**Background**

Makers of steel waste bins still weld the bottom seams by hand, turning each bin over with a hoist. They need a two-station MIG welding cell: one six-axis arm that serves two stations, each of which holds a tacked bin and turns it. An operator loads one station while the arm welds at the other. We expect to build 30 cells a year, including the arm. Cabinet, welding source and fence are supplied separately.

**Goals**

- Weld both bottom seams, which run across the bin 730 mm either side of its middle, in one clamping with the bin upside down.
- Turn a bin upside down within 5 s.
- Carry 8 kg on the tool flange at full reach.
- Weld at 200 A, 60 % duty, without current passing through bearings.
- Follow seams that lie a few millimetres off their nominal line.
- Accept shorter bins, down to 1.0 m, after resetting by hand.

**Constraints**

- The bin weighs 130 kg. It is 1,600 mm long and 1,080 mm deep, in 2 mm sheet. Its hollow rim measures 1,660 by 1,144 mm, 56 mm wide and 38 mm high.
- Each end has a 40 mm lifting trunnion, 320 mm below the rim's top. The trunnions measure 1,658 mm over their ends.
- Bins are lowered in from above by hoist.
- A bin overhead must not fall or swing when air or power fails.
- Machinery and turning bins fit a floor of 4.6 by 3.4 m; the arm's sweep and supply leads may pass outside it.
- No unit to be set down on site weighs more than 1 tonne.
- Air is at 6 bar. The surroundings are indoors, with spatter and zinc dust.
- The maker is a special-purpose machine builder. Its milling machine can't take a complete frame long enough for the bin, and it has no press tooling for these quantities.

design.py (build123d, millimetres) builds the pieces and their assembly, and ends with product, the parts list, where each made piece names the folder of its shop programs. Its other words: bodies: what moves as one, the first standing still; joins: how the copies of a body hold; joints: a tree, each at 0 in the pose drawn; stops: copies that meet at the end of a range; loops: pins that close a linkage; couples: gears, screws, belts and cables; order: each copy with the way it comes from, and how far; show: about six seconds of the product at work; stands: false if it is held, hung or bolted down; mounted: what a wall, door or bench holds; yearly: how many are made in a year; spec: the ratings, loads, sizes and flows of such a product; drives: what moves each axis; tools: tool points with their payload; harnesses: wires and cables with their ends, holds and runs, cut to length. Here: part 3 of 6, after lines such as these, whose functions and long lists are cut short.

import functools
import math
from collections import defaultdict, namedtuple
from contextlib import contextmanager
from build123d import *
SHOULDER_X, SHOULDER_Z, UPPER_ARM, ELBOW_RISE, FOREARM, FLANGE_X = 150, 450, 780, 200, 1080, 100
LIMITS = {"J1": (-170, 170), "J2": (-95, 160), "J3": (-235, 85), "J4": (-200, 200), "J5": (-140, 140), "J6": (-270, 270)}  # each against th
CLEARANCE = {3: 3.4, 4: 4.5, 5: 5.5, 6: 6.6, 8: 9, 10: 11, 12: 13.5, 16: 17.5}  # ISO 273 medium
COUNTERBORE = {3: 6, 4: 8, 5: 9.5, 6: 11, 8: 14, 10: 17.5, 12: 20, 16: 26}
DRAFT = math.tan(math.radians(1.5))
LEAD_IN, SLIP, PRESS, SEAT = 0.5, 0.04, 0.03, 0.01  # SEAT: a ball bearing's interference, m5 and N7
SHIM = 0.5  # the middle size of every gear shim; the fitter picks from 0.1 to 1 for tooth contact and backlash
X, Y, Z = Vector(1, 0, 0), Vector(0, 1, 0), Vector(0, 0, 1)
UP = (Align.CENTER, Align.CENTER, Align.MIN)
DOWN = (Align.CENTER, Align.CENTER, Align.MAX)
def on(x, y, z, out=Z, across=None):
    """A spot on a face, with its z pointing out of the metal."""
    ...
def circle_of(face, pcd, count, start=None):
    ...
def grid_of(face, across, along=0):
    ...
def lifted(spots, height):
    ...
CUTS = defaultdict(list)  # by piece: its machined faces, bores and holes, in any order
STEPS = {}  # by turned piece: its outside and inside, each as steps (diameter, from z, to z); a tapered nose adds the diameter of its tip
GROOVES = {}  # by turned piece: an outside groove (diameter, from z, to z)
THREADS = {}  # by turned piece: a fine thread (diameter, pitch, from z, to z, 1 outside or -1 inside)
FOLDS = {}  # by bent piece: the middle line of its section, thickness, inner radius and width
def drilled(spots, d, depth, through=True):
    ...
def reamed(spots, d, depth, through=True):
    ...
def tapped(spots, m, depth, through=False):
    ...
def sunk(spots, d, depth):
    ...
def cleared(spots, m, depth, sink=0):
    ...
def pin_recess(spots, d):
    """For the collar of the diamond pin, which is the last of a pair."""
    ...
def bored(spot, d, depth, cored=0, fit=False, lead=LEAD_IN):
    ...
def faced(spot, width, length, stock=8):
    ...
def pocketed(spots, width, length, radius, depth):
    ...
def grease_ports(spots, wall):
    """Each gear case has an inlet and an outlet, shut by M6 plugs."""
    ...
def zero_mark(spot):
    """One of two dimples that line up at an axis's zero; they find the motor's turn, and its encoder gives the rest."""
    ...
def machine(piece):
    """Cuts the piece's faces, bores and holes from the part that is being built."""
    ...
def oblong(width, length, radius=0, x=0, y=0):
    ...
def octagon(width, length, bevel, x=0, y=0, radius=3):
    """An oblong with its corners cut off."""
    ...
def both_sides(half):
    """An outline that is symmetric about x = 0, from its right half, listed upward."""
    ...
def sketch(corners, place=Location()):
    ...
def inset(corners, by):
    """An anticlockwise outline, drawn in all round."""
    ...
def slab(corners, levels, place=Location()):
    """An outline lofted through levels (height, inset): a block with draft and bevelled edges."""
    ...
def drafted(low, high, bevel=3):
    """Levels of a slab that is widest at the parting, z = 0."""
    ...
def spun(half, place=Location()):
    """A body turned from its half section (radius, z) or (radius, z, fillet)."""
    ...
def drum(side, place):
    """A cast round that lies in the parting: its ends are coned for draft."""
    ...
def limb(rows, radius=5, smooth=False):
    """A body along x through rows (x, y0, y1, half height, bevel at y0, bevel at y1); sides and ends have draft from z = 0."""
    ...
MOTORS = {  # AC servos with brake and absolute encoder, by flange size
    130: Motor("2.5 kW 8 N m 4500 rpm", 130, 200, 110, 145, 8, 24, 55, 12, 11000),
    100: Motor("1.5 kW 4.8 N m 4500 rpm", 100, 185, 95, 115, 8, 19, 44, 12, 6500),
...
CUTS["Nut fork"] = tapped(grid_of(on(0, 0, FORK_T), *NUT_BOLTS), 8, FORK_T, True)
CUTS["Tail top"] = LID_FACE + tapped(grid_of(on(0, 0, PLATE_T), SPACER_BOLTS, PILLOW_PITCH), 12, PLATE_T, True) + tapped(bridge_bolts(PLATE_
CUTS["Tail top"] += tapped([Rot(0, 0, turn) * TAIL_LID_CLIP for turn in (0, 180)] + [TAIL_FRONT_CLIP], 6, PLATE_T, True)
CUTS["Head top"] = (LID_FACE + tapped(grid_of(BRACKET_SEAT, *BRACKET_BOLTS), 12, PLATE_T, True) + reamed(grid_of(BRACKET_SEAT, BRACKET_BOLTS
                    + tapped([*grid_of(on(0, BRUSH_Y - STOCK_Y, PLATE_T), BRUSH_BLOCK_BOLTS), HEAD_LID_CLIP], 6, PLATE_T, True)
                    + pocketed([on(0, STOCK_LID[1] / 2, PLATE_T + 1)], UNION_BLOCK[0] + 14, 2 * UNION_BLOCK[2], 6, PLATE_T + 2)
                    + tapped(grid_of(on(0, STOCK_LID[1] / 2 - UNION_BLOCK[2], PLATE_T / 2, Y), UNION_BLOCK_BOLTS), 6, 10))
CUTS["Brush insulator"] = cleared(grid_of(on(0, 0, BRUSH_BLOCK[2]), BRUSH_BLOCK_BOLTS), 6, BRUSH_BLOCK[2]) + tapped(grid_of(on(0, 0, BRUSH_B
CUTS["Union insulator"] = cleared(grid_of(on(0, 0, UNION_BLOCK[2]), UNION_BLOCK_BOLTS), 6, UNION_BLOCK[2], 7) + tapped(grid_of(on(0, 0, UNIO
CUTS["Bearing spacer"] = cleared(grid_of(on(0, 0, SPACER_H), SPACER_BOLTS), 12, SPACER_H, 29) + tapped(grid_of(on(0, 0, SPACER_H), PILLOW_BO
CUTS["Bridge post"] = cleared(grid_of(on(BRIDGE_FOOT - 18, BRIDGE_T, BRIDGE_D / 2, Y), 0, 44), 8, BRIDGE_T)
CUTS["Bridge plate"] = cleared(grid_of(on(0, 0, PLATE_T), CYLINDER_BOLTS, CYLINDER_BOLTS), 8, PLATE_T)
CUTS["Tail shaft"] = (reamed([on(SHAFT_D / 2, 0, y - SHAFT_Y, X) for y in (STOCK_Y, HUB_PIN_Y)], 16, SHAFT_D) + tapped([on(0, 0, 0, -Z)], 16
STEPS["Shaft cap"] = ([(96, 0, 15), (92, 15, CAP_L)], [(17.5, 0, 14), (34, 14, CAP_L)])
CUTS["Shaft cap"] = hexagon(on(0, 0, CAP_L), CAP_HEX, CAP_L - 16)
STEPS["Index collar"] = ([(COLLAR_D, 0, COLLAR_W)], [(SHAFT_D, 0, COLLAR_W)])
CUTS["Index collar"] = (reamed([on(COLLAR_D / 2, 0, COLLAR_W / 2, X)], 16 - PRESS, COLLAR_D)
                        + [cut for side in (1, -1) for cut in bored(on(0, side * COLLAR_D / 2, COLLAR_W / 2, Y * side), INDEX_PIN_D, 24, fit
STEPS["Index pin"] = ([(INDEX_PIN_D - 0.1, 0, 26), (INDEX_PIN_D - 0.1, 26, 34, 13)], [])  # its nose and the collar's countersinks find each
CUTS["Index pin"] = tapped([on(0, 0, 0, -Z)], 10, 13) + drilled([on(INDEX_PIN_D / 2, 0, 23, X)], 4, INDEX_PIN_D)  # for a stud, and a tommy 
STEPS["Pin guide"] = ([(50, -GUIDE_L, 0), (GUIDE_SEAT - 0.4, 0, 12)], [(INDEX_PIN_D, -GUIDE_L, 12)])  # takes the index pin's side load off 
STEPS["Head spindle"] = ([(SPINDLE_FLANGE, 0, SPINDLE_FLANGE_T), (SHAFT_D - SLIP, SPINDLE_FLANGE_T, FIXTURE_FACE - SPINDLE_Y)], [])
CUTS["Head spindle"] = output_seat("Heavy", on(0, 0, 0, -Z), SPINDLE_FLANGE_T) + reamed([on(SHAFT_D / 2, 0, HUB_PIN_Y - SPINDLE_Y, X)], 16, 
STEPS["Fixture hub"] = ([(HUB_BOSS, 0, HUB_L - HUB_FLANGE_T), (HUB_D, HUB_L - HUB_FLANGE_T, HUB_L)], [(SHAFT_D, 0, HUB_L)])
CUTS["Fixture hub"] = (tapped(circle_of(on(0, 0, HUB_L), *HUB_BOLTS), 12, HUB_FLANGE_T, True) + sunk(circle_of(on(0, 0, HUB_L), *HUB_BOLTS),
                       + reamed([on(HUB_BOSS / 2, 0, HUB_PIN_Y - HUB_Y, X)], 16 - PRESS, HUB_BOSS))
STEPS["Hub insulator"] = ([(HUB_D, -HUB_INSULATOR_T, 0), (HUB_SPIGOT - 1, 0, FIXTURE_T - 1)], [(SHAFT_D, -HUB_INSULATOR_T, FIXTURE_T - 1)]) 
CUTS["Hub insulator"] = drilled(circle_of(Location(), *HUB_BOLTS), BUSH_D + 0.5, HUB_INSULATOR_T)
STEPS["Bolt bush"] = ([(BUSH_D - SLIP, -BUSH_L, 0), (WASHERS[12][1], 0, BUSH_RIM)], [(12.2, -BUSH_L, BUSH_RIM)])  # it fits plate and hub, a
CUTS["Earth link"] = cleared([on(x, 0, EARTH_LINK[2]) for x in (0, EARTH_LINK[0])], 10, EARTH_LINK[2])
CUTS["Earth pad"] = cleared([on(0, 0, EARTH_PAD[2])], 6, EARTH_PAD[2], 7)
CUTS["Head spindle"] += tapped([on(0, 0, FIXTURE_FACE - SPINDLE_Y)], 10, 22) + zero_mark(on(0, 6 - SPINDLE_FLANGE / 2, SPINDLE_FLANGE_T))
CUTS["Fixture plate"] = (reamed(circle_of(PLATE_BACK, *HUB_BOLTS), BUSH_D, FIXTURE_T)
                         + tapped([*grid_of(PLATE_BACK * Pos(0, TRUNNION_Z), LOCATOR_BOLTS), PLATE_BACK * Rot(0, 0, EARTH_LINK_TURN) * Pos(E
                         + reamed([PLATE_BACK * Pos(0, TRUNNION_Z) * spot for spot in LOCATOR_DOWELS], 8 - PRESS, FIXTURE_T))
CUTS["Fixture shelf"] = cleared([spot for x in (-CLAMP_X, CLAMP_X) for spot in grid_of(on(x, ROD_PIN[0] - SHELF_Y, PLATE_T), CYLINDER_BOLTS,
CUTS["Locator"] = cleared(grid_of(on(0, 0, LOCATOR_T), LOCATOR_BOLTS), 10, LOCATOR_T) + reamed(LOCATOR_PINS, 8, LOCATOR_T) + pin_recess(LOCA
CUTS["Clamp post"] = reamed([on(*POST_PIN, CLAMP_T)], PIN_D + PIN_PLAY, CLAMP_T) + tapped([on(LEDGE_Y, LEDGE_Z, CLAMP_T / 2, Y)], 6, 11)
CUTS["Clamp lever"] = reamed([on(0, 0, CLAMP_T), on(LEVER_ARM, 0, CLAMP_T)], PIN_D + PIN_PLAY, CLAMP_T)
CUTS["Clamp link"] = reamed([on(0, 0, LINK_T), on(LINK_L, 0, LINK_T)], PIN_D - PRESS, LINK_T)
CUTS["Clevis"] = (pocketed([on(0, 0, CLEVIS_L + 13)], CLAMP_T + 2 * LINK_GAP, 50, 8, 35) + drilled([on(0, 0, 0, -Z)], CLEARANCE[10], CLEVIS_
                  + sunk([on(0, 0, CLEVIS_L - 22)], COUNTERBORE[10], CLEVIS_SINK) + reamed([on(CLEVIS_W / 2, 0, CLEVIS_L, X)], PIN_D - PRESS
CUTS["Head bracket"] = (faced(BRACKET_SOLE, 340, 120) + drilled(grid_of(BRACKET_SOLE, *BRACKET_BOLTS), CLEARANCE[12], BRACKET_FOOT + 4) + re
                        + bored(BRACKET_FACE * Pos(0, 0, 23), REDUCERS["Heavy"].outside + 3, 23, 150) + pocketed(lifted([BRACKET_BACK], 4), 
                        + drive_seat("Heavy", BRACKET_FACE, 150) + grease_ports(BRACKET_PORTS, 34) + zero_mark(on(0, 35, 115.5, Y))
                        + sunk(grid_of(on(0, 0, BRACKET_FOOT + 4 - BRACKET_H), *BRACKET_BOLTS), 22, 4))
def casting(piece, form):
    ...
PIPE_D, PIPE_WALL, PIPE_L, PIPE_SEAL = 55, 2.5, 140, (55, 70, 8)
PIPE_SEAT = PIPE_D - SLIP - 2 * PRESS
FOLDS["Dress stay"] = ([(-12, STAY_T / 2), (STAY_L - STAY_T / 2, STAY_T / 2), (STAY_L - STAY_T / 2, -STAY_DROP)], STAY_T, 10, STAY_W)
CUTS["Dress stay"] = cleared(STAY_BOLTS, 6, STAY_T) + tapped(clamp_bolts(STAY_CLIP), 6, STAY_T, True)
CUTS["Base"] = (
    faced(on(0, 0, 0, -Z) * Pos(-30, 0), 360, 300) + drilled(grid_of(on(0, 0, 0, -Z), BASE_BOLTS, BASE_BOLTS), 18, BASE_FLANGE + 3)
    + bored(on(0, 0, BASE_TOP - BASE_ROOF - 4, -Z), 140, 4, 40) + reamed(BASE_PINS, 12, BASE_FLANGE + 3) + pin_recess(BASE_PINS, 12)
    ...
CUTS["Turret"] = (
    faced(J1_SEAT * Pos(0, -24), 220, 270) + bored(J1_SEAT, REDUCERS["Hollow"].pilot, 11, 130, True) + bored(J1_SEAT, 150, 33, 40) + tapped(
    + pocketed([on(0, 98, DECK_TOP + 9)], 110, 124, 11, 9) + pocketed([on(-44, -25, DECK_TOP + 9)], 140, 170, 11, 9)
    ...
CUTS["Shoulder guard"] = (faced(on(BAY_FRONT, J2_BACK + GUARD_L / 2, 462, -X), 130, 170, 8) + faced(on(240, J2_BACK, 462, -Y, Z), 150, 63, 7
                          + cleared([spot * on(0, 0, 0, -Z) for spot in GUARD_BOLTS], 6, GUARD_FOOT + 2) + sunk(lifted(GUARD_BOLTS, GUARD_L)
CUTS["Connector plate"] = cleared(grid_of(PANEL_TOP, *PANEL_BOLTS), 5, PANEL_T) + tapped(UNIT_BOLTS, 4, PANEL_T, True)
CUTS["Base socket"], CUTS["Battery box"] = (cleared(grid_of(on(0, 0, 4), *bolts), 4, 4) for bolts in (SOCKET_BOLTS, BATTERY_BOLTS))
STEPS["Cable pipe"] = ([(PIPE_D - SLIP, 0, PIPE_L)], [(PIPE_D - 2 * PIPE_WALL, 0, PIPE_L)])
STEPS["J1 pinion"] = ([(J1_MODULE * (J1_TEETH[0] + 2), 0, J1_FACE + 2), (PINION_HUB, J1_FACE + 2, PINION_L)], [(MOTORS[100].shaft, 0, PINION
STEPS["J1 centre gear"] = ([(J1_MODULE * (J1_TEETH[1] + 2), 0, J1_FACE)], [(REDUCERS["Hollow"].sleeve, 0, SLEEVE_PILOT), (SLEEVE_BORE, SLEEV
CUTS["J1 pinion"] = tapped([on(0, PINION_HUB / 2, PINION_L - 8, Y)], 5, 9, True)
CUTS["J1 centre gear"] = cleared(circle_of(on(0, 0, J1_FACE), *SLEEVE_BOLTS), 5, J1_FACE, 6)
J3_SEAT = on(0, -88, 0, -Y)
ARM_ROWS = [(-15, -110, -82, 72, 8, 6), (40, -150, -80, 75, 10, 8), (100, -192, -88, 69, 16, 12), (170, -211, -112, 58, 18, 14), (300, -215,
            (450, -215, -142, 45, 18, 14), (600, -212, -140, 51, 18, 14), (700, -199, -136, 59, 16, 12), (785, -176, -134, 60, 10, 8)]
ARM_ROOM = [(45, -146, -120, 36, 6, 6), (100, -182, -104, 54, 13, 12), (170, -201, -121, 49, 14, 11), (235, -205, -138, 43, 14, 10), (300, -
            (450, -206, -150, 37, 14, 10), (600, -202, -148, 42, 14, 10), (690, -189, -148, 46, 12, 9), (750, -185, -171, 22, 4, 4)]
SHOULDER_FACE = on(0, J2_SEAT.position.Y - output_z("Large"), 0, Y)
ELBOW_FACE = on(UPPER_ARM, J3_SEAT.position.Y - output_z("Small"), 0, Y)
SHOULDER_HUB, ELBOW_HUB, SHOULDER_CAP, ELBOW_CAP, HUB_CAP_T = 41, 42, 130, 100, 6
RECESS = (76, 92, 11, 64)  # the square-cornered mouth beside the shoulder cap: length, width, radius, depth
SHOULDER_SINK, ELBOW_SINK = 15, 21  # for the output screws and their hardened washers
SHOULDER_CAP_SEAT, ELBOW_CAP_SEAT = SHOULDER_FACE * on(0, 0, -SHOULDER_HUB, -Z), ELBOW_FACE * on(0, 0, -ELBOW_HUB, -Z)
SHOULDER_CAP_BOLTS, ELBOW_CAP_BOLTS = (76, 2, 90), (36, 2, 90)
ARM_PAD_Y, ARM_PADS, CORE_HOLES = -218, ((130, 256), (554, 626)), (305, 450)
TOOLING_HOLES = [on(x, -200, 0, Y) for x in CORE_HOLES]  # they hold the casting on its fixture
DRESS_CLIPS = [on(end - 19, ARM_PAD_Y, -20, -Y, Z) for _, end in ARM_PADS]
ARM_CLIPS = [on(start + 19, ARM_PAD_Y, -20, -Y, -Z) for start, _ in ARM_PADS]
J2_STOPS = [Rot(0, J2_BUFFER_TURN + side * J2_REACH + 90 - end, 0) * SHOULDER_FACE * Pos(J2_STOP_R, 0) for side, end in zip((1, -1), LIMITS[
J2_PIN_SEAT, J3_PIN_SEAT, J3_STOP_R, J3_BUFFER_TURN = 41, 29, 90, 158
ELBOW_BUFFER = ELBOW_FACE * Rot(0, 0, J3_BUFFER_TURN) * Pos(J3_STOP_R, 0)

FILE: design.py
CUTS["Upper arm"] = (
    faced(SHOULDER_FACE * Pos(24, -16), 220, 204) + faced(ELBOW_FACE * Pos(-18, 0), 180, 140)
    + bored(SHOULDER_CAP_SEAT * Pos(0, 0, 60), SHOULDER_CAP, 54, 100) + bored(SHOULDER_CAP_SEAT * Pos(0, 0, 6), SHOULDER_CAP, 6)
    + pocketed([SHOULDER_CAP_SEAT * Pos(RECESS[0] / 2, 0, RECESS[3] + HUB_CAP_T)], *RECESS)
    + bored(ELBOW_CAP_SEAT * Pos(0, 0, 28), ELBOW_CAP, 22, 80) + bored(ELBOW_CAP_SEAT * Pos(0, 0, 6), ELBOW_CAP, 6)
    + output_seat("Large", SHOULDER_FACE, SHOULDER_HUB, SHOULDER_SINK) + output_seat("Small", ELBOW_FACE, ELBOW_HUB, ELBOW_SINK) + drilled(TOOLING_HOLES, 8.5, 17)
    + reamed(J2_STOPS, STOP_PIN_D - PRESS, J2_PIN_SEAT, False) + tapped([ELBOW_BUFFER], 12, BUFFER_STUD + 2)
    + zero_mark(on(0, -79, -84, -Z)) + zero_mark(on(UPPER_ARM + 70, -134, 0, X))
    + [cut for start, end in ARM_PADS for cut in faced(on((start + end) / 2, ARM_PAD_Y, 0, -Y, Z), 70, end - start + 8, 5)]
    + tapped(circle_of(SHOULDER_CAP_SEAT, *SHOULDER_CAP_BOLTS) + circle_of(ELBOW_CAP_SEAT, *ELBOW_CAP_BOLTS), 8, 17) + tapped(clamp_bolts(*DRESS_CLIPS, *ARM_CLIPS), 6, 28, True))
GREASE_SPOT = on(-26, -17, HUB_CAP_T)
CUTS["Upper arm"] += drilled([SHOULDER_CAP_SEAT * GREASE_SPOT * on(0, 0, -HUB_CAP_T - SHOULDER_HUB, -Z)], 11, SHOULDER_HUB)  # grease way to the reducer
CUTS["Shoulder cap"] = cleared(circle_of(on(0, 0, HUB_CAP_T), *SHOULDER_CAP_BOLTS), 8, HUB_CAP_T) + tapped([GREASE_SPOT], 6, HUB_CAP_T, True)
CUTS["Elbow cap"] = cleared(circle_of(on(0, 0, HUB_CAP_T), *ELBOW_CAP_BOLTS), 8, HUB_CAP_T)


@functools.cache
def upper_arm_form():
    """It parts at z = 0; the core comes out at both hubs and at two holes in the inner wall."""
    with BuildPart() as body:
        add(limb(ARM_ROWS, 9, smooth=True))
        add(drum([(84, 71, 3), (82, 121, 7)], on(0, 0, 0, -Y, Z)))
        add(drum([(70, 126, 3), (68, 184, 9)], on(UPPER_ARM, 0, 0, -Y, Z)))
        for ends in ARM_PADS:
            add(limb([(x, ARM_PAD_Y - 3, -190, 33, 4, 4) for x in ends], 3))
        for spot, width, depth in (*((stop, 36, 56) for stop in J2_STOPS), (ELBOW_BUFFER, 42, 24)):  # lugs for the stop pins and the buffer
            x, y, z = spot.position
            reach, side = abs(z) + width / 2 - 2, math.copysign(1, z)
            levels = [(-6 * side, 3), (0, 0), ((reach - 4) * side, reach * DRAFT), (reach * side, reach * DRAFT + 3)]
            add(slab(oblong(width, depth, 8, x, y + 5.5 - depth / 2), sorted(levels)))
    with BuildPart() as core:
        add(limb(ARM_ROOM, 5))
        add(drum([(60, 119.5, 3), (60, 215)], on(0, 0, 0, -Y, Z)))
        add(drum([(45, 175, 3), (45, 235)], on(UPPER_ARM, 0, 0, -Y, Z)))
        for x in CORE_HOLES:
            add(drum([(17, 100), (17, 165)], on(x, 0, 0, -Y, Z)))
    return body.part, [core.part]


def make_upper_arm():
    return casting("Upper arm", upper_arm_form())


def hub_cap(piece, seat):
    with BuildPart() as cap:
        Cylinder(seat / 2 - 0.5, HUB_CAP_T, align=UP)
        machine(piece)
    return cap.part


def make_shoulder_cap():
    return hub_cap("Shoulder cap", SHOULDER_CAP)


def make_elbow_cap():
    return hub_cap("Elbow cap", ELBOW_CAP)


# ---------------------------------------------------------------- elbow and J4
BARREL_BACK, BARREL_FRONT, BARREL_TOP, BARREL_R, J4_CHAMBER = 70, 190, 270, 77, 114
J3_BACK = J3_SEAT.position.Y + REDUCERS["Small"].wall
J4_PINION, J4_BOX_X, J4_BOX_Y, J4_BOX_TOP = (130, -30), (84, 190), (-73, 18), 104  # the box under the barrel carries the J4 motor
J4_COVER_STEP, J4_COVER_L, J4_COVER_ROOM, COVER_WALL = 44, 133, 72, 4
J4_FRONT, J4_BACK = on(BARREL_FRONT, 0, ELBOW_RISE, X), on(BARREL_BACK, 0, ELBOW_RISE, -X)
J4_CARTRIDGE = on(*J4_PINION, 142, Z, Y)
J4_MOTOR_Z = J4_CARTRIDGE.position.Z - CARTRIDGE_SIZES["J4"].span
J3_STOP = J3_SEAT * Rot(0, 0, 270 + sum(LIMITS["J3"]) / 2 - J3_BUFFER_TURN) * Pos(J3_STOP_R, 0)  # it faces away from the buffer in the middle of the range
J3_PORTS = grid_of(on(0, J3_BACK, 0, Y), 98)
REAR_COVER_BOLTS, REAR_COVER_T = (126, 6, 0), 6
J4_PORTS = grid_of(on(0, 0, REAR_COVER_T), 0, 92)
J4_COVER_BOLTS = [on(178, y, J4_MOTOR_Z, -Z) for y in (-54, -2)]
FEEDER_BOLTS = grid_of(on(107, 0, BARREL_TOP), 42, 64)
ELBOW_CLIP, BARREL_CLIP = on(J4_PINION[0], J4_BOX_Y[0], 72, -Y, Z) * Rot(0, 0, -30), on(100, -BARREL_R - 1, ELBOW_RISE, -Y, -X)


def cartridge_seat(axis, front):
    """The bore for a pinion cartridge, and the taps for the screws that pass through its motor, its flange and its shim."""
    gear = HYPOIDS[axis]
    size = CARTRIDGE_SIZES[gear.cartridge]
    depth, m = size.span - size.flange - SHIM, MOTORS[size.motor].screw
    face = front * on(0, 0, -depth, -Z)
    return bored(face, size.outside, depth + SHIM, fit=True, lead=1.5) + drilled([face], size.seal[0] + 2, depth + gear.teeth[1] + 2, False) + tapped(motor_bolts(size.motor, face), m, m + 7)


CUTS["Elbow housing"] = (
    faced(J3_SEAT * Pos(8, 0), 176, 160, 5) + pocketed([on(-4, J3_BACK + 5, 4, Y)], 124, 170, 12, 5) + drive_seat("Small", J3_SEAT, 0)
    + faced(J4_FRONT, 160, 160) + bored(J4_FRONT, CROSSED["J4"][1], CROSSED["J4"][2], 76, True) + bored(J4_FRONT, 92, 38, 76)
    + tapped(circle_of(J4_FRONT * Pos(0, 0, -CROSSED["J4"][2]), *CROSSED["J4"][4][:2], 0), 5, 13)
    + pocketed([J4_BACK * Pos(0, 0, 8)], 176, 156, 10, 8) + bored(J4_BACK, J4_CHAMBER, 85, 76, True) + tapped(circle_of(J4_BACK, *REAR_COVER_BOLTS), 4, 12)
    + pocketed([on(141, -28, J4_MOTOR_Z - 8, -Z)], 118, 120, 11, 8) + pocketed([J4_CARTRIDGE * on(0, 0, -CARTRIDGE_SIZES["J4"].span, -Z)], 62, 62, 7, CARTRIDGE_SIZES["J4"].flange + SHIM)
    + cartridge_seat("J4", J4_CARTRIDGE) + tapped(J4_COVER_BOLTS, 5, 12) + reamed([J3_STOP], STOP_PIN_D - PRESS, J3_PIN_SEAT, False) + grease_ports(J3_PORTS, 26)
    + zero_mark(on(0, -83, 78)) + zero_mark(J4_FRONT * Pos(0, 67))
    + faced(on(103, 0, BARREL_TOP, Z, Y), 110, 78) + tapped(FEEDER_BOLTS, 6, 13) + tapped(clamp_bolts(ELBOW_CLIP, BARREL_CLIP), 6, 12))
CUTS["J4 motor cover"] = (faced(on(138, -28, J4_MOTOR_Z), 130, 104) + cleared([spot * on(0, 0, 0, -Z) for spot in J4_COVER_BOLTS], 5, J4_COVER_STEP)
                          + sunk(lifted(J4_COVER_BOLTS, J4_COVER_STEP), COUNTERBORE[5], 5)
                          + pocketed([on(J4_PINION[0], J4_BOX_Y[1], -12, Y)], 28, 140, 11, 20))  # the slot for the plugs is open to the rim, so that the cover slides over a wired motor
STEPS["J4 rear cover"] = ([(J4_CHAMBER - 0.1, -5, 0), (138, 0, REAR_COVER_T)], [(PIPE_SEAL[1], -5, PIPE_SEAL[2] - 5), (PIPE_D + 3, PIPE_SEAL[2] - 5, REAR_COVER_T)])
CUTS["J4 rear cover"] = cleared(circle_of(on(0, 0, REAR_COVER_T), *REAR_COVER_BOLTS), 4, REAR_COVER_T) + tapped(J4_PORTS, 6, REAR_COVER_T + 5, True)


@functools.cache
def elbow_housing_form():
    """It parts at y = 0, through the barrel. One core hollows the barrel, one stands where the J3 motor goes, and one in the J4 pinion's bore."""
    side, (rear, front), (near, far), sole, back = on(0, 0, 0, -Y), J4_BOX_X, J4_BOX_Y, J4_MOTOR_Z - 4, -J3_BACK - 3
    with BuildPart() as body:
        add(drum([(68, BARREL_BACK - 4, 2), (BARREL_R, 92, 80), (BARREL_R, 176, 40), (70, BARREL_FRONT + 4, 2)], on(0, 0, ELBOW_RISE, X, Z)))  # barrel
        add(slab(oblong(68, 30, 6, 107, BARREL_TOP - 12), drafted(-44, 44), side))  # the feeder's seat
        add(slab(oblong(32, 36, 8, 93, ELBOW_RISE), [(60, 0), (BARREL_R, 0.5), (BARREL_R + 1, 1.5)], side))  # the cable clamp's seat
        add(slab([(rear - 2, 70, 8), (166, 70, 8), (166, 120, 30), (178, 176, 8), (rear - 2, 176, 8)], drafted(2 - far, 58, 6), side))  # neck
        add(slab([(rear, sole, 2), (front, sole, 2), (front, J4_BOX_TOP - 16, 12), (front - 26, J4_BOX_TOP, 12), (rear, J4_BOX_TOP, 12)], drafted(-far, -near, 2), side))  # motor box
        add(slab([(-20, -40, 10), (72, -10, 10), (80, 48, 6), (104, 48, 8), (104, 114, 10), (-30, 58, 10)], [(back, 0), (72, 1), (76, 5)], side))  # web
        add(spun([(0, back), (79, back), (77.5, 91, 4), (0, 91)], side))  # J3 drum
        add(spun([(0, back), (20.5, back), (19, 90.5, 3), (0, 90.5)], side * Pos(J3_STOP.position.X, J3_STOP.position.Z)))  # the stop pin's boss
    with BuildPart() as pinion_core:
        add(drum([(17, sole - 10), (17, J4_CARTRIDGE.position.Z - 8, 6)], on(*J4_PINION, 0, Z, Y)))
        add(slab(oblong(54, 80, 6, J4_PINION[0], sole - 38), drafted(-12, 56), side))
    return body.part, [drum([(52, 30), (52, 151, 3), (41, 152), (41, 230)], on(0, 0, ELBOW_RISE, X)),
                       slab([(-100, -100, 20), (rear + 4, -100, 20), (rear + 4, 112, 3), (-100, 112, 20)], [(-30, 0.8), (0, 0), (back, 1)], side), pinion_core.part]


def make_elbow_housing():
    return casting("Elbow housing", elbow_housing_form())


def make_j4_rear_cover():
    return turned("J4 rear cover")


@functools.cache
def j4_motor_cover_form():
    """A stepped cup round the J4 motor. It parts at its rim."""
    (rear, front), (near, far), rim = J4_BOX_X, J4_BOX_Y, Pos(0, 0, J4_MOTOR_Z)
    room = octagon(J4_COVER_ROOM, J4_COVER_ROOM, 11, *J4_PINION, 6)
    with BuildPart() as body:
        add(slab(octagon(front - rear - 2, far - near, 8, (front + rear) / 2 + 1, (near + far) / 2, 7), [(-J4_COVER_STEP, 5), (4 - J4_COVER_STEP, 1.2), (0, 0), (3, 0.1)], rim))
        add(slab(inset(room, -COVER_WALL), [(-J4_COVER_L, 9), (10 - J4_COVER_L, 3.3), (0, 0)], rim))
    return body.part, [slab(room, [(COVER_WALL - J4_COVER_L, 8), (12 - J4_COVER_L, 3.3), (0, 0), (70, 2)], rim)]


def make_j4_motor_cover():
    return casting("J4 motor cover", j4_motor_cover_form())


for kind, size in CARTRIDGE_SIZES.items():
    (bore, outside, width, _), motor, back = BEARINGS[size.bearing], MOTORS[size.motor], on(0, 0, -size.span, -Z)
    STEPS[f"{kind} cartridge"] = ([(motor.pcd + motor.screw + 5, -size.span, size.flange - size.span), (size.outside - SLIP / 2, size.flange - size.span, 0)],
                                  [(motor.pilot, -size.span, 3.2 - size.span), (outside + 1, 3.2 - size.span, -size.length), (outside - SEAT, -size.length, width - size.length),
                                   (size.seal[1], width - size.length, -width), (outside - SEAT, -width, 0)])
    GROOVES[f"{kind} cartridge"] = (size.outside - 2 * O_RING_GROOVE[1], O_RING_Z - O_RING_GROOVE[0] / 2, O_RING_Z + O_RING_GROOVE[0] / 2)
    CUTS[f"{kind} cartridge"] = (pocketed([back * Rot(0, 0, 90 * k) * Pos(0, motor.square / 2 + 11) for k in range(4)], motor.square + 18, 22, 10, size.flange + 1)
                                 + cleared(motor_bolts(size.motor, back), motor.screw, size.flange) + drilled([on(size.outside / 2, 0, pinion_tail(size) - 8, X)], 8, 6))  # for the coupling's key
    STEPS[f"{kind} spacer"] = ([(size.seal[0], width - size.length, -width)], [(bore + 0.03, width - size.length, -width)])  # its length sets the preload, and the seal runs on it
    CUTS[f"{kind} shim"] = cleared(motor_bolts(size.motor, on(0, 0, SHIM)), motor.screw, SHIM)


def make_cartridge(kind):
    return turned(f"{kind} cartridge")


def make_pinion_spacer(kind):
    return turned(f"{kind} spacer")


def make_cartridge_shim(kind):
    size = CARTRIDGE_SIZES[kind]
    return plate(f"{kind} shim", oblong(size.motor, size.motor, size.motor / 10), SHIM, [(0, 0, size.outside + 0.5)])


# ---------------------------------------------------------------- forearm
ROOT_START, ROOT_END, TUBE_END, WRIST_START, COVER_Y = 205, 375, 610, 915, -70

ROOT_FLANGE, ROOT_PILOT, ROOT_BOLTS, HUB_SINK, HUB_PIPE_SEAT = 10, 90, (55.5, 28), 9, 8
OCTAGON, TUBE_BORE, TUBE_BOLTS, TUBE_DOWELS, TUBE_LUG, NOTCH_L = (-50, 50, 50, 22, 22), 62, 66, 82, 12, 50
TUBE_ROOM_R = 44  # between their joints the forearm's castings are cored to a 6 mm wall
CHEEK_IN, CHEEK_OUT, WRIST_COVER_T, WRIST_CHAMBER, WRIST_FLANGE = -44, -105, 8, 73, 18
J5_INNER, J5_OUTER = on(FOREARM, CHEEK_IN, 0, Y), on(FOREARM, CHEEK_OUT, 0, -Y)
WRIST_NOSE = WRIST_START + CARTRIDGE_SIZES["Pinion"].span - CARTRIDGE_SIZES["Pinion"].flange - SHIM
CARTRIDGES = {"J5": on(WRIST_NOSE, -76, -22, X), "J6": on(WRIST_NOSE, -84, 22, X)}
MOTOR_COVER_BOLTS = [on(x, COVER_Y, z, -Y) for x in (695, 757, 819, 881) for z in (-50.5, 50.5)]
WRIST_COVER_BOLTS = (90, 8, 0)
MOTOR_HOUSING_ROWS = [(TUBE_END - 4, *OCTAGON), (628, *OCTAGON), (662, -75, 52, 58, 3, 22), (822, -75, 52, 58, 3, 22), (852, -75, 10, 58, 3, 10), (WRIST_START + 4, -75, 6, 57, 3, 10)]
MOTOR_ROOM = [(676, -105, 40, 42, 4, 16), (814, -105, 44, 44, 4, 14), (845, -105, 2, 44, 4, 6), (880, -105, 0, 44, 4, 6), (890, -105, -52, 44, 4, 3), (950, -105, -52, 44, 4, 3)]
MOTOR_COVER_X, MOTOR_COVER_W, MOTOR_COVER_H, MOTOR_COVER_R, MOTOR_COVER_SEAT = 652, 116, 41, 25, 30
CHEEK_ROWS = [(WRIST_START - 4, -109, -41, 56, 13, 3), (1012, -104, -41, 52, 16, 3), (1024, -109, -41, 54, 3, 3), (1104, -109, -41, 54, 3, 3), (1136, -109, -41, 23, 3, 3)]


def root_bolts(face):
    return [spot for k in range(4) for spot in grid_of(face * Rot(0, 0, 90 * k) * Pos(ROOT_BOLTS[0], 0), 0, ROOT_BOLTS[1])]


def tube_bolts(x, out):
    return grid_of(on(x, 0, 0, out), TUBE_BOLTS, TUBE_BOLTS)


def tube_dowels(x, out):
    return grid_of(on(x, 0, 0, out), TUBE_DOWELS)


def tube_joint(x, out):
    return faced(on(x, 0, 0, out), 110, 110, 5) + reamed(tube_dowels(x, out), 6, 9, False) + pin_recess(tube_dowels(x, out), 6) * (out == -X)


def wrist_bolts(x, out):
    return grid_of(on(x, -21, 0, out), 24, 68)


def wrist_dowels(out):
    return grid_of(on(WRIST_START, -21, 0, out), 0, 30)


FOREARM_CLIP = on(704, 22, 16, -Y, -Z)
STEPS["Forearm hub"] = ([(GEAR_SEATS["J4"], BARREL_FRONT, BARREL_FRONT + 2), (126, BARREL_FRONT + 2, ROOT_START), (ROOT_PILOT - SLIP, ROOT_START, ROOT_START + 3)],
                        [(PIPE_SEAT, BARREL_FRONT, BARREL_FRONT + HUB_PIPE_SEAT), (PIPE_D - 2 * PIPE_WALL, BARREL_FRONT + HUB_PIPE_SEAT, ROOT_START + 3)])
CUTS["Forearm hub"] = (cleared(circle_of(on(0, 0, ROOT_START + 3), *CROSSED["J4"][3][:2]), 5, ROOT_START + 3 - BARREL_FRONT, HUB_SINK)
                       + tapped(root_bolts(on(0, 0, ROOT_START)), 5, ROOT_START - BARREL_FRONT - 2, True) + zero_mark(on(0, 63, BARREL_FRONT + 6, Y)))
CUTS["Forearm root"] = (faced(on(ROOT_START, 0, 0, -X), 130, 130, 6) + bored(on(ROOT_START, 0, 0, -X), ROOT_PILOT, 3.5, 50, True) + cleared(root_bolts(on(ROOT_START, 0, 0, -X)), 5, ROOT_FLANGE + 1)
                        + pocketed([Rot(90 * k, 0, 0) * spot for k in range(4) for spot in grid_of(on(ROOT_START + ROOT_FLANGE + 12, 0, 63), 0, ROOT_BOLTS[1])], 24, 17, 3.5, 12.5)
                        + tube_joint(ROOT_END, X) + tapped(tube_bolts(ROOT_END, X), 6, 15))
CUTS["Forearm tube"] = (tube_joint(ROOT_END, -X) + tube_joint(TUBE_END, X) + cleared(tube_bolts(ROOT_END, -X) + tube_bolts(TUBE_END, X), 6, TUBE_LUG + 2)
                        + pocketed([on(x, y, side * 52, Z * side) for x in (ROOT_END + TUBE_LUG + NOTCH_L / 2, TUBE_END - TUBE_LUG - NOTCH_L / 2) for y in (-42, 42) for side in (1, -1)],
                                   NOTCH_L, 37, 4.5, 25))
CUTS["Motor housing"] = (faced(on(785, COVER_Y, 0, -Y), 280, 120, 6) + tapped(MOTOR_COVER_BOLTS, 4, 11) + tapped([FOREARM_CLIP * on(0, 0, -30, -Z)], 6, 30, True) + tube_joint(TUBE_END, -X) + tapped(tube_bolts(TUBE_END, -X), 6, 15)
                         + faced(on(WRIST_START, -35, 0, X), 90, 120, 5) + tapped(wrist_bolts(WRIST_START, X), 6, 14) + reamed(wrist_dowels(X), 6, 9, False))
CUTS["Wrist motor cover"] = (faced(on(783, COVER_Y, 0, Y), 290, 135) + cleared([spot * on(0, 0, 0, -Z) for spot in MOTOR_COVER_BOLTS], 4, MOTOR_COVER_SEAT + 2)
                             + sunk(lifted(MOTOR_COVER_BOLTS, MOTOR_COVER_H), COUNTERBORE[4], MOTOR_COVER_H - MOTOR_COVER_SEAT))
CUTS["Wrist housing"] = (
    faced(on(FOREARM, CHEEK_OUT, 0, -Y, Z), 116, 130, 5) + bored(J5_OUTER, WRIST_CHAMBER, 48, 60) + tapped(circle_of(J5_OUTER, *WRIST_COVER_BOLTS), 4, 10)
    + pocketed([on(1047, CHEEK_IN + 4, 0, Y)], 212, 136, 10, 4) + bored(J5_INNER, CROSSED["J5"][1], CROSSED["J5"][2], 60, True)
    + tapped(circle_of(J5_INNER * Pos(0, 0, -CROSSED["J5"][2]), *CROSSED["J5"][4][:2], 0), 4, 11)
    + faced(on(WRIST_START, -52, 0, -X), 120, 120, 5) + cleared(wrist_bolts(WRIST_START, -X), 6, WRIST_FLANGE + 4) + reamed(wrist_dowels(-X), 6, 9, False) + pin_recess(wrist_dowels(-X)[::-1], 6)
    + pocketed([on(WRIST_START + WRIST_FLANGE + 15, CHEEK_IN + 52, 0, Y, Z)], 136, 30, 11, 52) + [cut for axis, front in CARTRIDGES.items() for cut in cartridge_seat(axis, front)]
    + zero_mark(on(FOREARM, CHEEK_IN - 6, 54)))
WRIST_PORTS = [on(x, y, WRIST_COVER_T) for x, y in ((0, 28), (-32, 0), (32, 0))]
CUTS["Wrist cover"] = cleared(circle_of(on(0, 0, WRIST_COVER_T), *WRIST_COVER_BOLTS), 4, WRIST_COVER_T, 4) + tapped(WRIST_PORTS, 6, WRIST_COVER_T, True)


@functools.cache
def forearm_root_form():
    """This and the castings beyond it part at z = 0."""
    body = limb([(ROOT_START - 4, -62, 62, 62, 34, 34), (217, -62, 62, 62, 34, 34), (230, *OCTAGON), (ROOT_END + 4, *OCTAGON)], 6)
    return body, [drum([(28, ROOT_START - 45), (28, 222), (TUBE_ROOM_R, 240, 6), (TUBE_ROOM_R, 335, 6), (TUBE_BORE / 2, 348), (TUBE_BORE / 2, ROOT_END + 45)], on(0, 0, 0, X))]


def make_forearm_hub():
    return turned("Forearm hub")


def make_forearm_root():
    return casting("Forearm root", forearm_root_form())


@functools.cache
def forearm_tube_form():
    room = [(TUBE_BORE / 2, ROOT_END - 45), (TUBE_BORE / 2, 438), (TUBE_ROOM_R, 450, 6), (TUBE_ROOM_R, 535, 6), (TUBE_BORE / 2, 547), (TUBE_BORE / 2, TUBE_END + 45)]
    return limb([(ROOT_END - 4, *OCTAGON), (TUBE_END + 4, *OCTAGON)], 6), [drum(room, on(0, 0, 0, X))]


def make_forearm_tube():
    return casting("Forearm tube", forearm_tube_form())


@functools.cache
def motor_housing_form():
    with BuildPart() as core:
        add(limb(MOTOR_ROOM, 3))
        add(drum([(TUBE_BORE / 2, TUBE_END - 45), (TUBE_BORE / 2, 630), (TUBE_ROOM_R - 2, 642, 6), (TUBE_ROOM_R - 2, 685)], on(0, 0, 0, X)))
        with Locations(FOREARM_CLIP):  # leaves a boss for the clip
            Cone(14, 9, 30, align=DOWN, mode=Mode.SUBTRACT)
    return limb(MOTOR_HOUSING_ROWS, 4), [core.part]


def make_motor_housing():
    return casting("Motor housing", motor_housing_form())


@functools.cache
def wrist_motor_cover_form():
    """A rounded hood, open toward the wrist. It parts at its rim."""
    rim, half, skins = on(0, COVER_Y + 3, 0, -Y), MOTOR_COVER_W / 2, []
    corners = [(MOTOR_COVER_X, -half, 40), (WRIST_START + 60, -half, 40), (WRIST_START + 60, half, 40), (MOTOR_COVER_X, half, 40)]
    for wall in (0, COVER_WALL):
        with BuildPart() as skin:
            extrude(sketch(inset(corners, wall), rim), MOTOR_COVER_H + 3 - wall, taper=1.5)
            fillet(skin.edges().group_by(Axis.Y)[0], MOTOR_COVER_R - wall)
            if wall:
                for x, _, z in (spot.position for spot in MOTOR_COVER_BOLTS):  # screw bosses
                    add(slab(oblong(10, 20, 4, x, z + math.copysign(5, z)), [(0, 0), (MOTOR_COVER_H + 3, -1.2)], rim), mode=Mode.SUBTRACT)
                extrude(sketch(inset(corners, wall), rim), -25, taper=1.5)  # the core's print
            else:
                split(bisect_by=Plane((WRIST_START - 0.5, COVER_Y, 0), z_dir=Y * DRAFT - X))
        skins.append(skin.part)
    return skins[0], skins[1:]


def make_wrist_motor_cover():
    return casting("Wrist motor cover", wrist_motor_cover_form())


@functools.cache
def wrist_housing_form():
    with BuildPart() as body:
        add(limb(CHEEK_ROWS, 4))
        add(limb([(x, -60, 6, 52, 4, 10) for x in (WRIST_START - 3.5, WRIST_START + WRIST_FLANGE + 3)], 4))
    return body.part, [drum([(33, 5), (33, 145)], on(FOREARM, 0, 0, -Y, Z))]


def make_wrist_housing():
    return casting("Wrist housing", wrist_housing_form())


def make_wrist_cover():
    return plate("Wrist cover", both_sides([(23, -52, 10), (54, -22, 10), (54, 22, 10), (23, 52, 10)]), WRIST_COVER_T)


# ---------------------------------------------------------------- wrist head and J6, about the wrist centre
HUB_FACE, HEAD_SIDE, HEAD_FRONT, NOSE_END, TOOL_BORE, SLEEVE_SEAT, SWIVEL_SEAT = 37, -18, 52, 86, 42, 41, 36
HEAD_BOLTS = [on(44 * math.cos(math.radians(a)), HEAD_SIDE, 44 * math.sin(math.radians(a)), Y) for a in (80, 130, 180, 230, 280)]
NOSE_BOLTS, NOSE_SINK, TOOL_BOLTS = (77, 6), 15, (56, 8)
HUB_PILOT, HUB_START, SWIVEL_SCREW = 78, HUB_FACE - 1.5, on(22.5, 43, 0, Y)
CROSS_BEARINGS, J6_BEARINGS, J6_GEAR_BACK, HUB_SCREW_SINK = ((39, 46), (78, 85)), ((56, 63), (72, 79)), 100, 4.2  # from and to
HUB_END, CROSS_END = CROSS_BEARINGS[1][1], J6_GEAR_BACK - WASHER_RECESS - 0.5
J6_HUB_L, NOSE_D, NOSE_PILOT, TOOL_SEAL, HEAD_PORT = J6_GEAR_BACK - HUB_END - SHIM, 86, 70, (40, 47, 4), on(38, 41.5, 0, Y)
STEPS["Wrist hub"] = ([(HUB_PILOT - SLIP, HUB_START, HUB_FACE), (98, HUB_FACE, 43), (54, 43, 44), (35 - SLIP, 44, HUB_END)],
                      [(30 - SEAT, HUB_START, CROSS_BEARINGS[0][1]), (26, CROSS_BEARINGS[0][1], CROSS_BEARINGS[1][0]), (30 - SEAT, *CROSS_BEARINGS[1])])  # for two 7903 bearings
STEPS["Cross spacer"] = tuple([(d, CROSS_BEARINGS[0][1], CROSS_BEARINGS[1][0])] for d in (22, CROSS_D + 0.1))  # its length sets their preload
STEPS["Cross shaft"] = ([(BEVEL_BORE + PRESS, 27.5, BEVEL_BACK), (28, BEVEL_BACK, HUB_FACE), (CROSS_SHOULDER, HUB_FACE, CROSS_BEARINGS[0][0] - SHIM),
                         (CROSS_D + SEAT, CROSS_BEARINGS[0][0] - SHIM, CROSS_END)], [])
CUTS["Cross shaft"] = [cut for side in (1, -1) for d, flats, z in ((BEVEL_BORE + 1, BEVEL_FLATS, BEVEL_BACK - 8), (CROSS_D + 1, CROSS_FLATS, HUB_END + 8))
                       for cut in pocketed([on(side * d / 2, 0, z, X * side)], 26, 16, 4, (d - flats) / 2)] + tapped([on(0, 0, CROSS_END)], 6, 15)
STEPS["J6 housing"] = ([(NOSE_PILOT - SLIP, HEAD_FRONT - 3, HEAD_FRONT + SHIM), (NOSE_D, HEAD_FRONT + SHIM, NOSE_END)],
                       [(65 - SEAT, HEAD_FRONT - 3, J6_BEARINGS[0][1]), (61, J6_BEARINGS[0][1], J6_BEARINGS[1][0]), (65 - SEAT, J6_BEARINGS[1][0], NOSE_END)])  # for two 71810 bearings
STEPS["Tool flange"] = ([BEVEL_SEAT, (50, BEVEL_SEAT[2], J6_BEARINGS[1][1]), (54, J6_BEARINGS[1][1], NOSE_END + 1), (68, NOSE_END + 1, FLANGE_X)],
                        [(TOOL_BORE, BEVEL_SEAT[1], FLANGE_X - TOOL_SEAL[2]), (TOOL_SEAL[1], FLANGE_X - TOOL_SEAL[2], FLANGE_X)])
STEPS["J6 ring nut"] = tuple([(d, BEVEL_SEAT[2] + 1, J6_BEARINGS[0][0])] for d in (58, 50))  # preloads the two bearings, and is set with thread locker
THREADS["Tool flange"], THREADS["J6 ring nut"] = (50, 1, BEVEL_SEAT[2], J6_BEARINGS[0][0] + 1, 1), (50, 1, BEVEL_SEAT[2] + 1, J6_BEARINGS[0][0], -1)
CUTS["J6 ring nut"] = pocketed([Rot(0, 0, 90 * k) * on(0, 33.5, BEVEL_SEAT[2] + 1, -Z) for k in range(4)], 12, 13, 4, 3)  # for a hook spanner
STEPS["Wrist sleeve"] = ([(SLEEVE_SEAT + PRESS, 17.5, 28), (44, 28, 30), (TOOL_SEAL[0], 30, FLANGE_X - 0.2)], [(SWIVEL_SEAT, 17.5, FLANGE_X - 0.2)])  # closes the bevel case round the torch
CUTS["Wrist sleeve"] = cleared([on(SLEEVE_SEAT / 2 + 0.5, 0, SWIVEL_SCREW.position.X, X)], 5, 4)
CUTS["Wrist hub"] = (cleared(circle_of(on(0, 0, HUB_START, -Z), *CROSSED["J5"][3][:2]), 4, 8.5, HUB_SCREW_SINK)
                     + tapped([on(spot.position.X, spot.position.Z, HUB_FACE, -Z) for spot in HEAD_BOLTS], 4, 6, True) + zero_mark(on(0, 49, 40, Y)))
CUTS["J6 housing"] = cleared(circle_of(on(0, 0, NOSE_END), *NOSE_BOLTS), 3, NOSE_END - HEAD_FRONT - SHIM, NOSE_SINK) + zero_mark(on(39, 0, NOSE_END))
CUTS["J6 housing shim"] = cleared(circle_of(on(0, 0, SHIM), *NOSE_BOLTS), 3, SHIM)
CUTS["Tool flange"] = (tapped(circle_of(on(0, 0, FLANGE_X), *TOOL_BOLTS), 4, 8) + reamed([on(TOOL_BOLTS[0] / 2, 0, FLANGE_X)], 4, 6, False) + reamed(BEVEL_PINS, 3 - SEAT, 4)
                       + zero_mark(on(34, 0, NOSE_END + 4, X)))
CUTS["Wrist head"] = (
    faced(on(0, -HUB_FACE, 0, -Y), 120, 106, 10) + bored(on(0, -HUB_FACE, 0, -Y), HUB_PILOT, 14, fit=True) + cleared([spot * on(0, 0, -HUB_FACE - HEAD_SIDE, -Z) for spot in HEAD_BOLTS], 4, 22)
    + sunk(lifted(HEAD_BOLTS, 4), 8, 4) + faced(on(HEAD_FRONT, 0, 0, X), 96, 96, 6) + bored(on(HEAD_FRONT, 0, 0, X), NOSE_PILOT, 24, fit=True) + bored(on(HEAD_FRONT, 0, 0, X) * Pos(0, 0, -24), SLEEVE_SEAT, 15, fit=True)
    + tapped(circle_of(on(HEAD_FRONT, 0, 0, X), *NOSE_BOLTS), 3, 7) + tapped([SWIVEL_SCREW], 5, 24, True) + sunk(lifted([HEAD_PORT], 3), 14, 3) + tapped([HEAD_PORT], 6, 8, True))


@functools.cache
def wrist_head_form():
    with BuildPart() as body:
        Cylinder(50, 100, rotation=(90, 0, 0))
        add(limb([(x, -HUB_FACE - 3.5, HEAD_SIDE + 1.5, 60, 2, 2) for x in (-60, 60)], 1), mode=Mode.INTERSECT)
        add(spun([(0, 15), (41.3, 15), (45.5, 60), (0, 60)], on(0, 0, 0, X)) & limb([(x, -60, 60, 60, 2, 2) for x in (17, HEAD_FRONT + 3.5)], 1))
    return body.part, []


def make_wrist_head():
    return casting("Wrist head", wrist_head_form())


def make_wrist_hub():
    return turned("Wrist hub")


def make_cross_shaft():
    return turned("Cross shaft")


def make_cross_spacer():
    return turned("Cross spacer")


def make_wrist_sleeve():
    return turned("Wrist sleeve")


def make_j6_ring_nut():
    return turned("J6 ring nut")


def make_j6_housing_shim():
    return ring_shim("J6 housing shim", NOSE_PILOT + 0.2, NOSE_D)


def make_j6_housing():
    return turned("J6 housing")


def make_tool_flange():
    return turned("Tool flange")


# ================================================================ welding gear
# ---------------------------------------------------------------- torch and seam tracker, about the wrist centre
ADAPTER_T, MOUNT_BOLTS, NECK_BEND, NECK_ANGLE, TIP_REACH, TRACKER_ARM_T = 12, (72, 4), 325, 22, 138, 12
MOUNT_X, SWIVEL_X = FLANGE_X + ADAPTER_T, 14
NECK = Pos(NECK_BEND, 0, 0) * Rot(0, NECK_ANGLE, 0) * on(0, 0, 0, X)  # z runs along the nozzle
TRACKER = Pos(268, 0, 122) * Rot(0, 26, 0)  # x runs along its line of sight
TRACKER_BOLTS = [TRACKER * on(x, -TRACKER_ARM_T / 2, -42, -Y) for x in (30, 66)]
TRACKER_SOCKET = on(-8, 0, -6, -X)
TRACKER_ARM_BOLTS, TRACKER_PAD_T = (66, 92), 6
TRACKER_SPARES = [on(x, z, TRACKER_ARM_T) * Rot(0, 0, -NECK_ANGLE) * Pos(32 * k, 0) for x, z in ((140, 92), (155, 101)) for k in range(3)]  # two rows of spare taps
CUTS["Torch adapter"] = (cleared(circle_of(on(0, 0, ADAPTER_T), *TOOL_BOLTS), 4, ADAPTER_T, 6) + tapped(circle_of(on(0, 0, ADAPTER_T), *MOUNT_BOLTS), 4, ADAPTER_T, True)
                         + cleared([on(0, z, ADAPTER_T) for z in TRACKER_ARM_BOLTS], 5, ADAPTER_T) + reamed([on(TOOL_BOLTS[0] / 2, 0, ADAPTER_T)], 4, ADAPTER_T))
CUTS["Tracker bracket"] = (tapped([on(MOUNT_X, z, TRACKER_ARM_T / 2, -X) for z in TRACKER_ARM_BOLTS], 5, 15)
                           + tapped([on(spot.position.X, spot.position.Z, TRACKER_ARM_T) for spot in TRACKER_BOLTS] + TRACKER_SPARES, 5, TRACKER_ARM_T, True))
CUTS["Tracker insulator"] = cleared(grid_of(on(0, 0, TRACKER_PAD_T), 36), 5, TRACKER_PAD_T)
CUTS["Torch mount"] = cleared(circle_of(on(MOUNT_X + 60, 0, 0, X), *MOUNT_BOLTS), 4, 60, 52)


def make_torch_adapter():
    return plate("Torch adapter", both_sides([(43, -43, 42), (43, 26, 30), (14, 52, 10), (14, 104, 5)]), ADAPTER_T, [(0, 0, TOOL_BORE)])


def make_tracker_bracket():
    corners = [(MOUNT_X, 54), (205, 54, 20), (240, 68, 20), (312, 33, 4), (326, 60, 4), (232, 104, 20), (152, 122, 12), (MOUNT_X, 104)]
    return plate("Tracker bracket", corners, TRACKER_ARM_T)


def make_tracker_insulator():
    return plate("Tracker insulator", oblong(58, 28, 3), TRACKER_PAD_T)


def make_torch_mount():
    with BuildPart() as mount:
        add(spun([(0, MOUNT_X), (41, MOUNT_X), (41, 120, 1), (39, 122), (37.5, 136), (39, 136), (39, 141), (35, 142), (34, 168, 3), (31, 172), (0, 172)], on(0, 0, 0, X)))
        machine("Torch mount")
    return mount.part


def make_torch_swivel():
    """The still half of the mount's rotary joint: it reaches back through the flange, so that J6 doesn't twist the torch cable."""
    seat = (SWIVEL_SEAT - SLIP) / 2
    with BuildPart() as swivel:
        add(spun([(0, SWIVEL_X), (seat - LEAD_IN, SWIVEL_X), (seat, SWIVEL_X + LEAD_IN), (seat, 28), (seat - 0.5, 29), (seat - 0.5, MOUNT_X - 0.1), (0, MOUNT_X - 0.1)], on(0, 0, 0, X)))
    return swivel.part


def make_torch_boot():
    with BuildPart() as boot:
        add(spun([(0, 172), (30, 172), (31, 190, 6), (24, 214, 6), (23, 228), (25, 232, 2), (24, 252, 3), (17, 258), (15, 274, 2), (0, 274)], on(0, 0, 0, X)))
    return boot.part


def make_neck_nut():
    with BuildPart() as nut:
        add(spun([(9.5, 274), (13, 274), (13, 292, 2), (9.5, 292)], on(0, 0, 0, X)))
    return nut.part


def make_torch_neck():
    with BuildPart() as neck:
        with BuildLine() as path:
            FilletPolyline((274, 0, 0), NECK.position, (NECK * Pos(0, 0, 80)).position, radius=70)
        with BuildSketch(Plane(on(274, 0, 0, X))):
            Circle(9.5)
            Circle(3, mode=Mode.SUBTRACT)  # for the liner and the gas
        sweep(path=path.wire())
    return neck.part


def make_gas_nozzle():
    with BuildPart() as nozzle:
        add(spun([(9.5, 46), (13.5, 46, 1), (13.5, 70), (12.5, 72), (12.5, 102), (10, 106), (9, TIP_REACH - 15), (7.5, TIP_REACH - 15), (9.5, 98)], NECK))
    return nozzle.part


def make_contact_tip():
    with BuildPart() as tip:  # with the wire that stands out of it
        add(spun([(0, 80), (6, 80), (6, 95), (4, 97), (3, TIP_REACH - 16), (0.6, TIP_REACH - 15), (0.6, TIP_REACH), (0, TIP_REACH)], NECK))
    return tip.part


def make_tracker():
    with BuildPart() as sensor:
        extrude(sketch(oblong(50, 42, 3), on(0, 0, 0, X)), 122)
        extrude(sketch(oblong(60, 38, 3, 48, -37), on(0, -12, 0, -Y)), 12)  # mounting lug
        with Locations(TRACKER_SOCKET):
            Cylinder(7, 10, align=DOWN)
        add(spun([(1.5, 0), (4.5, 0), (4.5, 16), (3, 18), (3, 28), (1.5, 28)], on(0, -18, -14, -X)))  # nipple for cooling air
        with Locations(*(TRACKER.inverse() * spot for spot in TRACKER_BOLTS)):
            Hole(CLEARANCE[5] / 2)
    return sensor.part


def make_tracker_lid():
    with BuildPart() as lid:
        add(slab(oblong(122, 46, 3, 61), [(21, 0), (24, 0), (25, 1)]))
    return lid.part


def make_spatter_shield():
    with BuildPart() as shield:
        extrude(sketch([(122, -21), (196, -21), (196, -14), (150, -2, 60), (126, 20), (122, 20)], on(0, 0, 0, -Y)), 23, both=True)
        with Locations((174, 0, 6)):
            Box(100, 42, 50, mode=Mode.SUBTRACT)
        with Locations(on(122, 0, 2, X)):  # window
            Box(30, 30, 6, mode=Mode.SUBTRACT)
    return shield.part


# ---------------------------------------------------------------- wire feeder, about the middle of its floor
FEEDER_L, FEEDER_W, FEEDER_H, FEEDER_T, INSULATOR_T = 174, 184, 150, 3, 20
FEEDER, CHASSIS_H, INSULATOR_SINK = Pos(48, 44, BARREL_TOP + INSULATOR_T), FEEDER_H - FEEDER_T - 2.5, 12
WIRE_Y, WIRE_Z, SUPPLY_Y, SUPPLY_Z, BULKHEAD_D, BULKHEAD_BOLTS = 30, 72, -45, 44, 60, 74
DRIVE_BOLTS = grid_of(on(0, WIRE_Y + 12, FEEDER_T), 96, 64)
BOARD, BOARD_BOLTS, BOARD_T, BOARD_SPOT, BOARD_LIFT = (84, 56), (76, 48), 1.6, on(32, -60, FEEDER_T), 6
HOOD_BOLTS = [on(x, side * (FEEDER_W / 2 + FEEDER_T), -8, Y * side) for x in (-60, 60) for side in (1, -1)]

PULL_SPOT, PULL = on(0, -FEEDER_W / 2 - FEEDER_T, 48, -Y), (22, 38)
TORCH_OUTLET, WIRE_INLET = on(FEEDER_L / 2 - FEEDER_T - 1, WIRE_Y, WIRE_Z, X), on(FEEDER_T + 1 - FEEDER_L / 2, WIRE_Y, WIRE_Z, -X)
CHASSIS, HOOD = on(0, FEEDER_W / 2 - 0.5, 0, -Y), on(-FEEDER_L / 2, 0, 0, X)  # where the bent pieces lie
FOLDS["Feeder chassis"] = ([(side * (FEEDER_L - FEEDER_T) / 2, z) for side, z in ((-1, CHASSIS_H), (-1, FEEDER_T / 2), (1, FEEDER_T / 2), (1, CHASSIS_H))], FEEDER_T, 3, FEEDER_W - 1)
FOLDS["Feeder hood"] = ([(side * (FEEDER_W + FEEDER_T) / 2, z) for side, z in ((1, -16), (1, FEEDER_H - FEEDER_T / 2), (-1, FEEDER_H - FEEDER_T / 2), (-1, -16))], FEEDER_T, 3, FEEDER_L)
in_chassis = lambda spots: [CHASSIS.inverse() * spot for spot in spots]
CUTS["Feeder chassis"] = (cleared(in_chassis(DRIVE_BOLTS), 6, FEEDER_T) + cleared(in_chassis(grid_of(BOARD_SPOT, *BOARD_BOLTS)), 3, FEEDER_T)
                          + drilled(in_chassis([on(FEEDER_L / 2, WIRE_Y, WIRE_Z, X)]), 50, FEEDER_T) + drilled(in_chassis([on(-FEEDER_L / 2, WIRE_Y, WIRE_Z, -X)]), 20, FEEDER_T)
                          + drilled(in_chassis([on(-FEEDER_L / 2, SUPPLY_Y, SUPPLY_Z, -X)]), BULKHEAD_D, FEEDER_T)
                          + cleared(in_chassis(grid_of(on(-FEEDER_L / 2, SUPPLY_Y, SUPPLY_Z, -X), BULKHEAD_BOLTS)), 5, FEEDER_T))
CUTS["Feeder hood"] = cleared([HOOD.inverse() * spot for spot in HOOD_BOLTS], 4, FEEDER_T) + pocketed([HOOD.inverse() * PULL_SPOT], *PULL, 2, FEEDER_T)
INSULATOR_BOLTS = [FEEDER.inverse() * spot for spot in lifted(FEEDER_BOLTS, INSULATOR_T)]
CUTS["Feeder insulator"] = (cleared(INSULATOR_BOLTS, 6, INSULATOR_T) + sunk(INSULATOR_BOLTS, 13, INSULATOR_SINK) + tapped(lifted(DRIVE_BOLTS, -FEEDER_T), 6, INSULATOR_T, True)
                            + tapped(lifted(grid_of(BOARD_SPOT, *BOARD_BOLTS), -FEEDER_T), 3, 11) + tapped(lifted(HOOD_BOLTS, -FEEDER_T), 4, 12))
CUTS["Wire drive"] = cleared(lifted(DRIVE_BOLTS, 8), 6, 8)
CUTS["Feeder bulkhead"] = cleared(grid_of(on(0, 0, 4), BULKHEAD_BOLTS), 5, 4)
FEED_ROLLS = grid_of(on(0, WIRE_Y + 6, WIRE_Z, -Y), 52, 31)
THROUGH_WAYS = ("blast air", "cooling water", "return water")  # each has its own way from the bulkhead to the torch's connector; only the gas passes the valve
DRIVE_LEADS = {"motor": on(-32, 62, 120, -X), "encoder": on(38, 62, 128, X), "valve": on(-16, 4, 24, -Y), "power": on(66, WIRE_Y - 20, WIRE_Z - 4, -Y)}
DRIVE_NIPPLES = {"gas": on(-32, 0, 24, -Y), **{use: on(60, y, 93, -X) for use, y in zip(THROUGH_WAYS, (-26, -12, 2))}}
BULKHEAD_LEADS = {"control": on(-14, 12, -12, -Z), "power": on(0, -1, -12, -Z)}
BULKHEAD_NIPPLES = {use: Rot(0, 0, turn) * on(21, 0, -18, -Z) for use, turn in zip(DRIVE_NIPPLES, (45, -135, -90, -45))}


def hose_nipples(mouths):
    with Locations(*mouths.values()):
        Cylinder(5, 9, align=DOWN)


def make_feeder_insulator():
    with BuildPart() as insulator:
        Box(FEEDER_L + 8, FEEDER_W, INSULATOR_T, align=DOWN)
        machine("Feeder insulator")
    return insulator.part
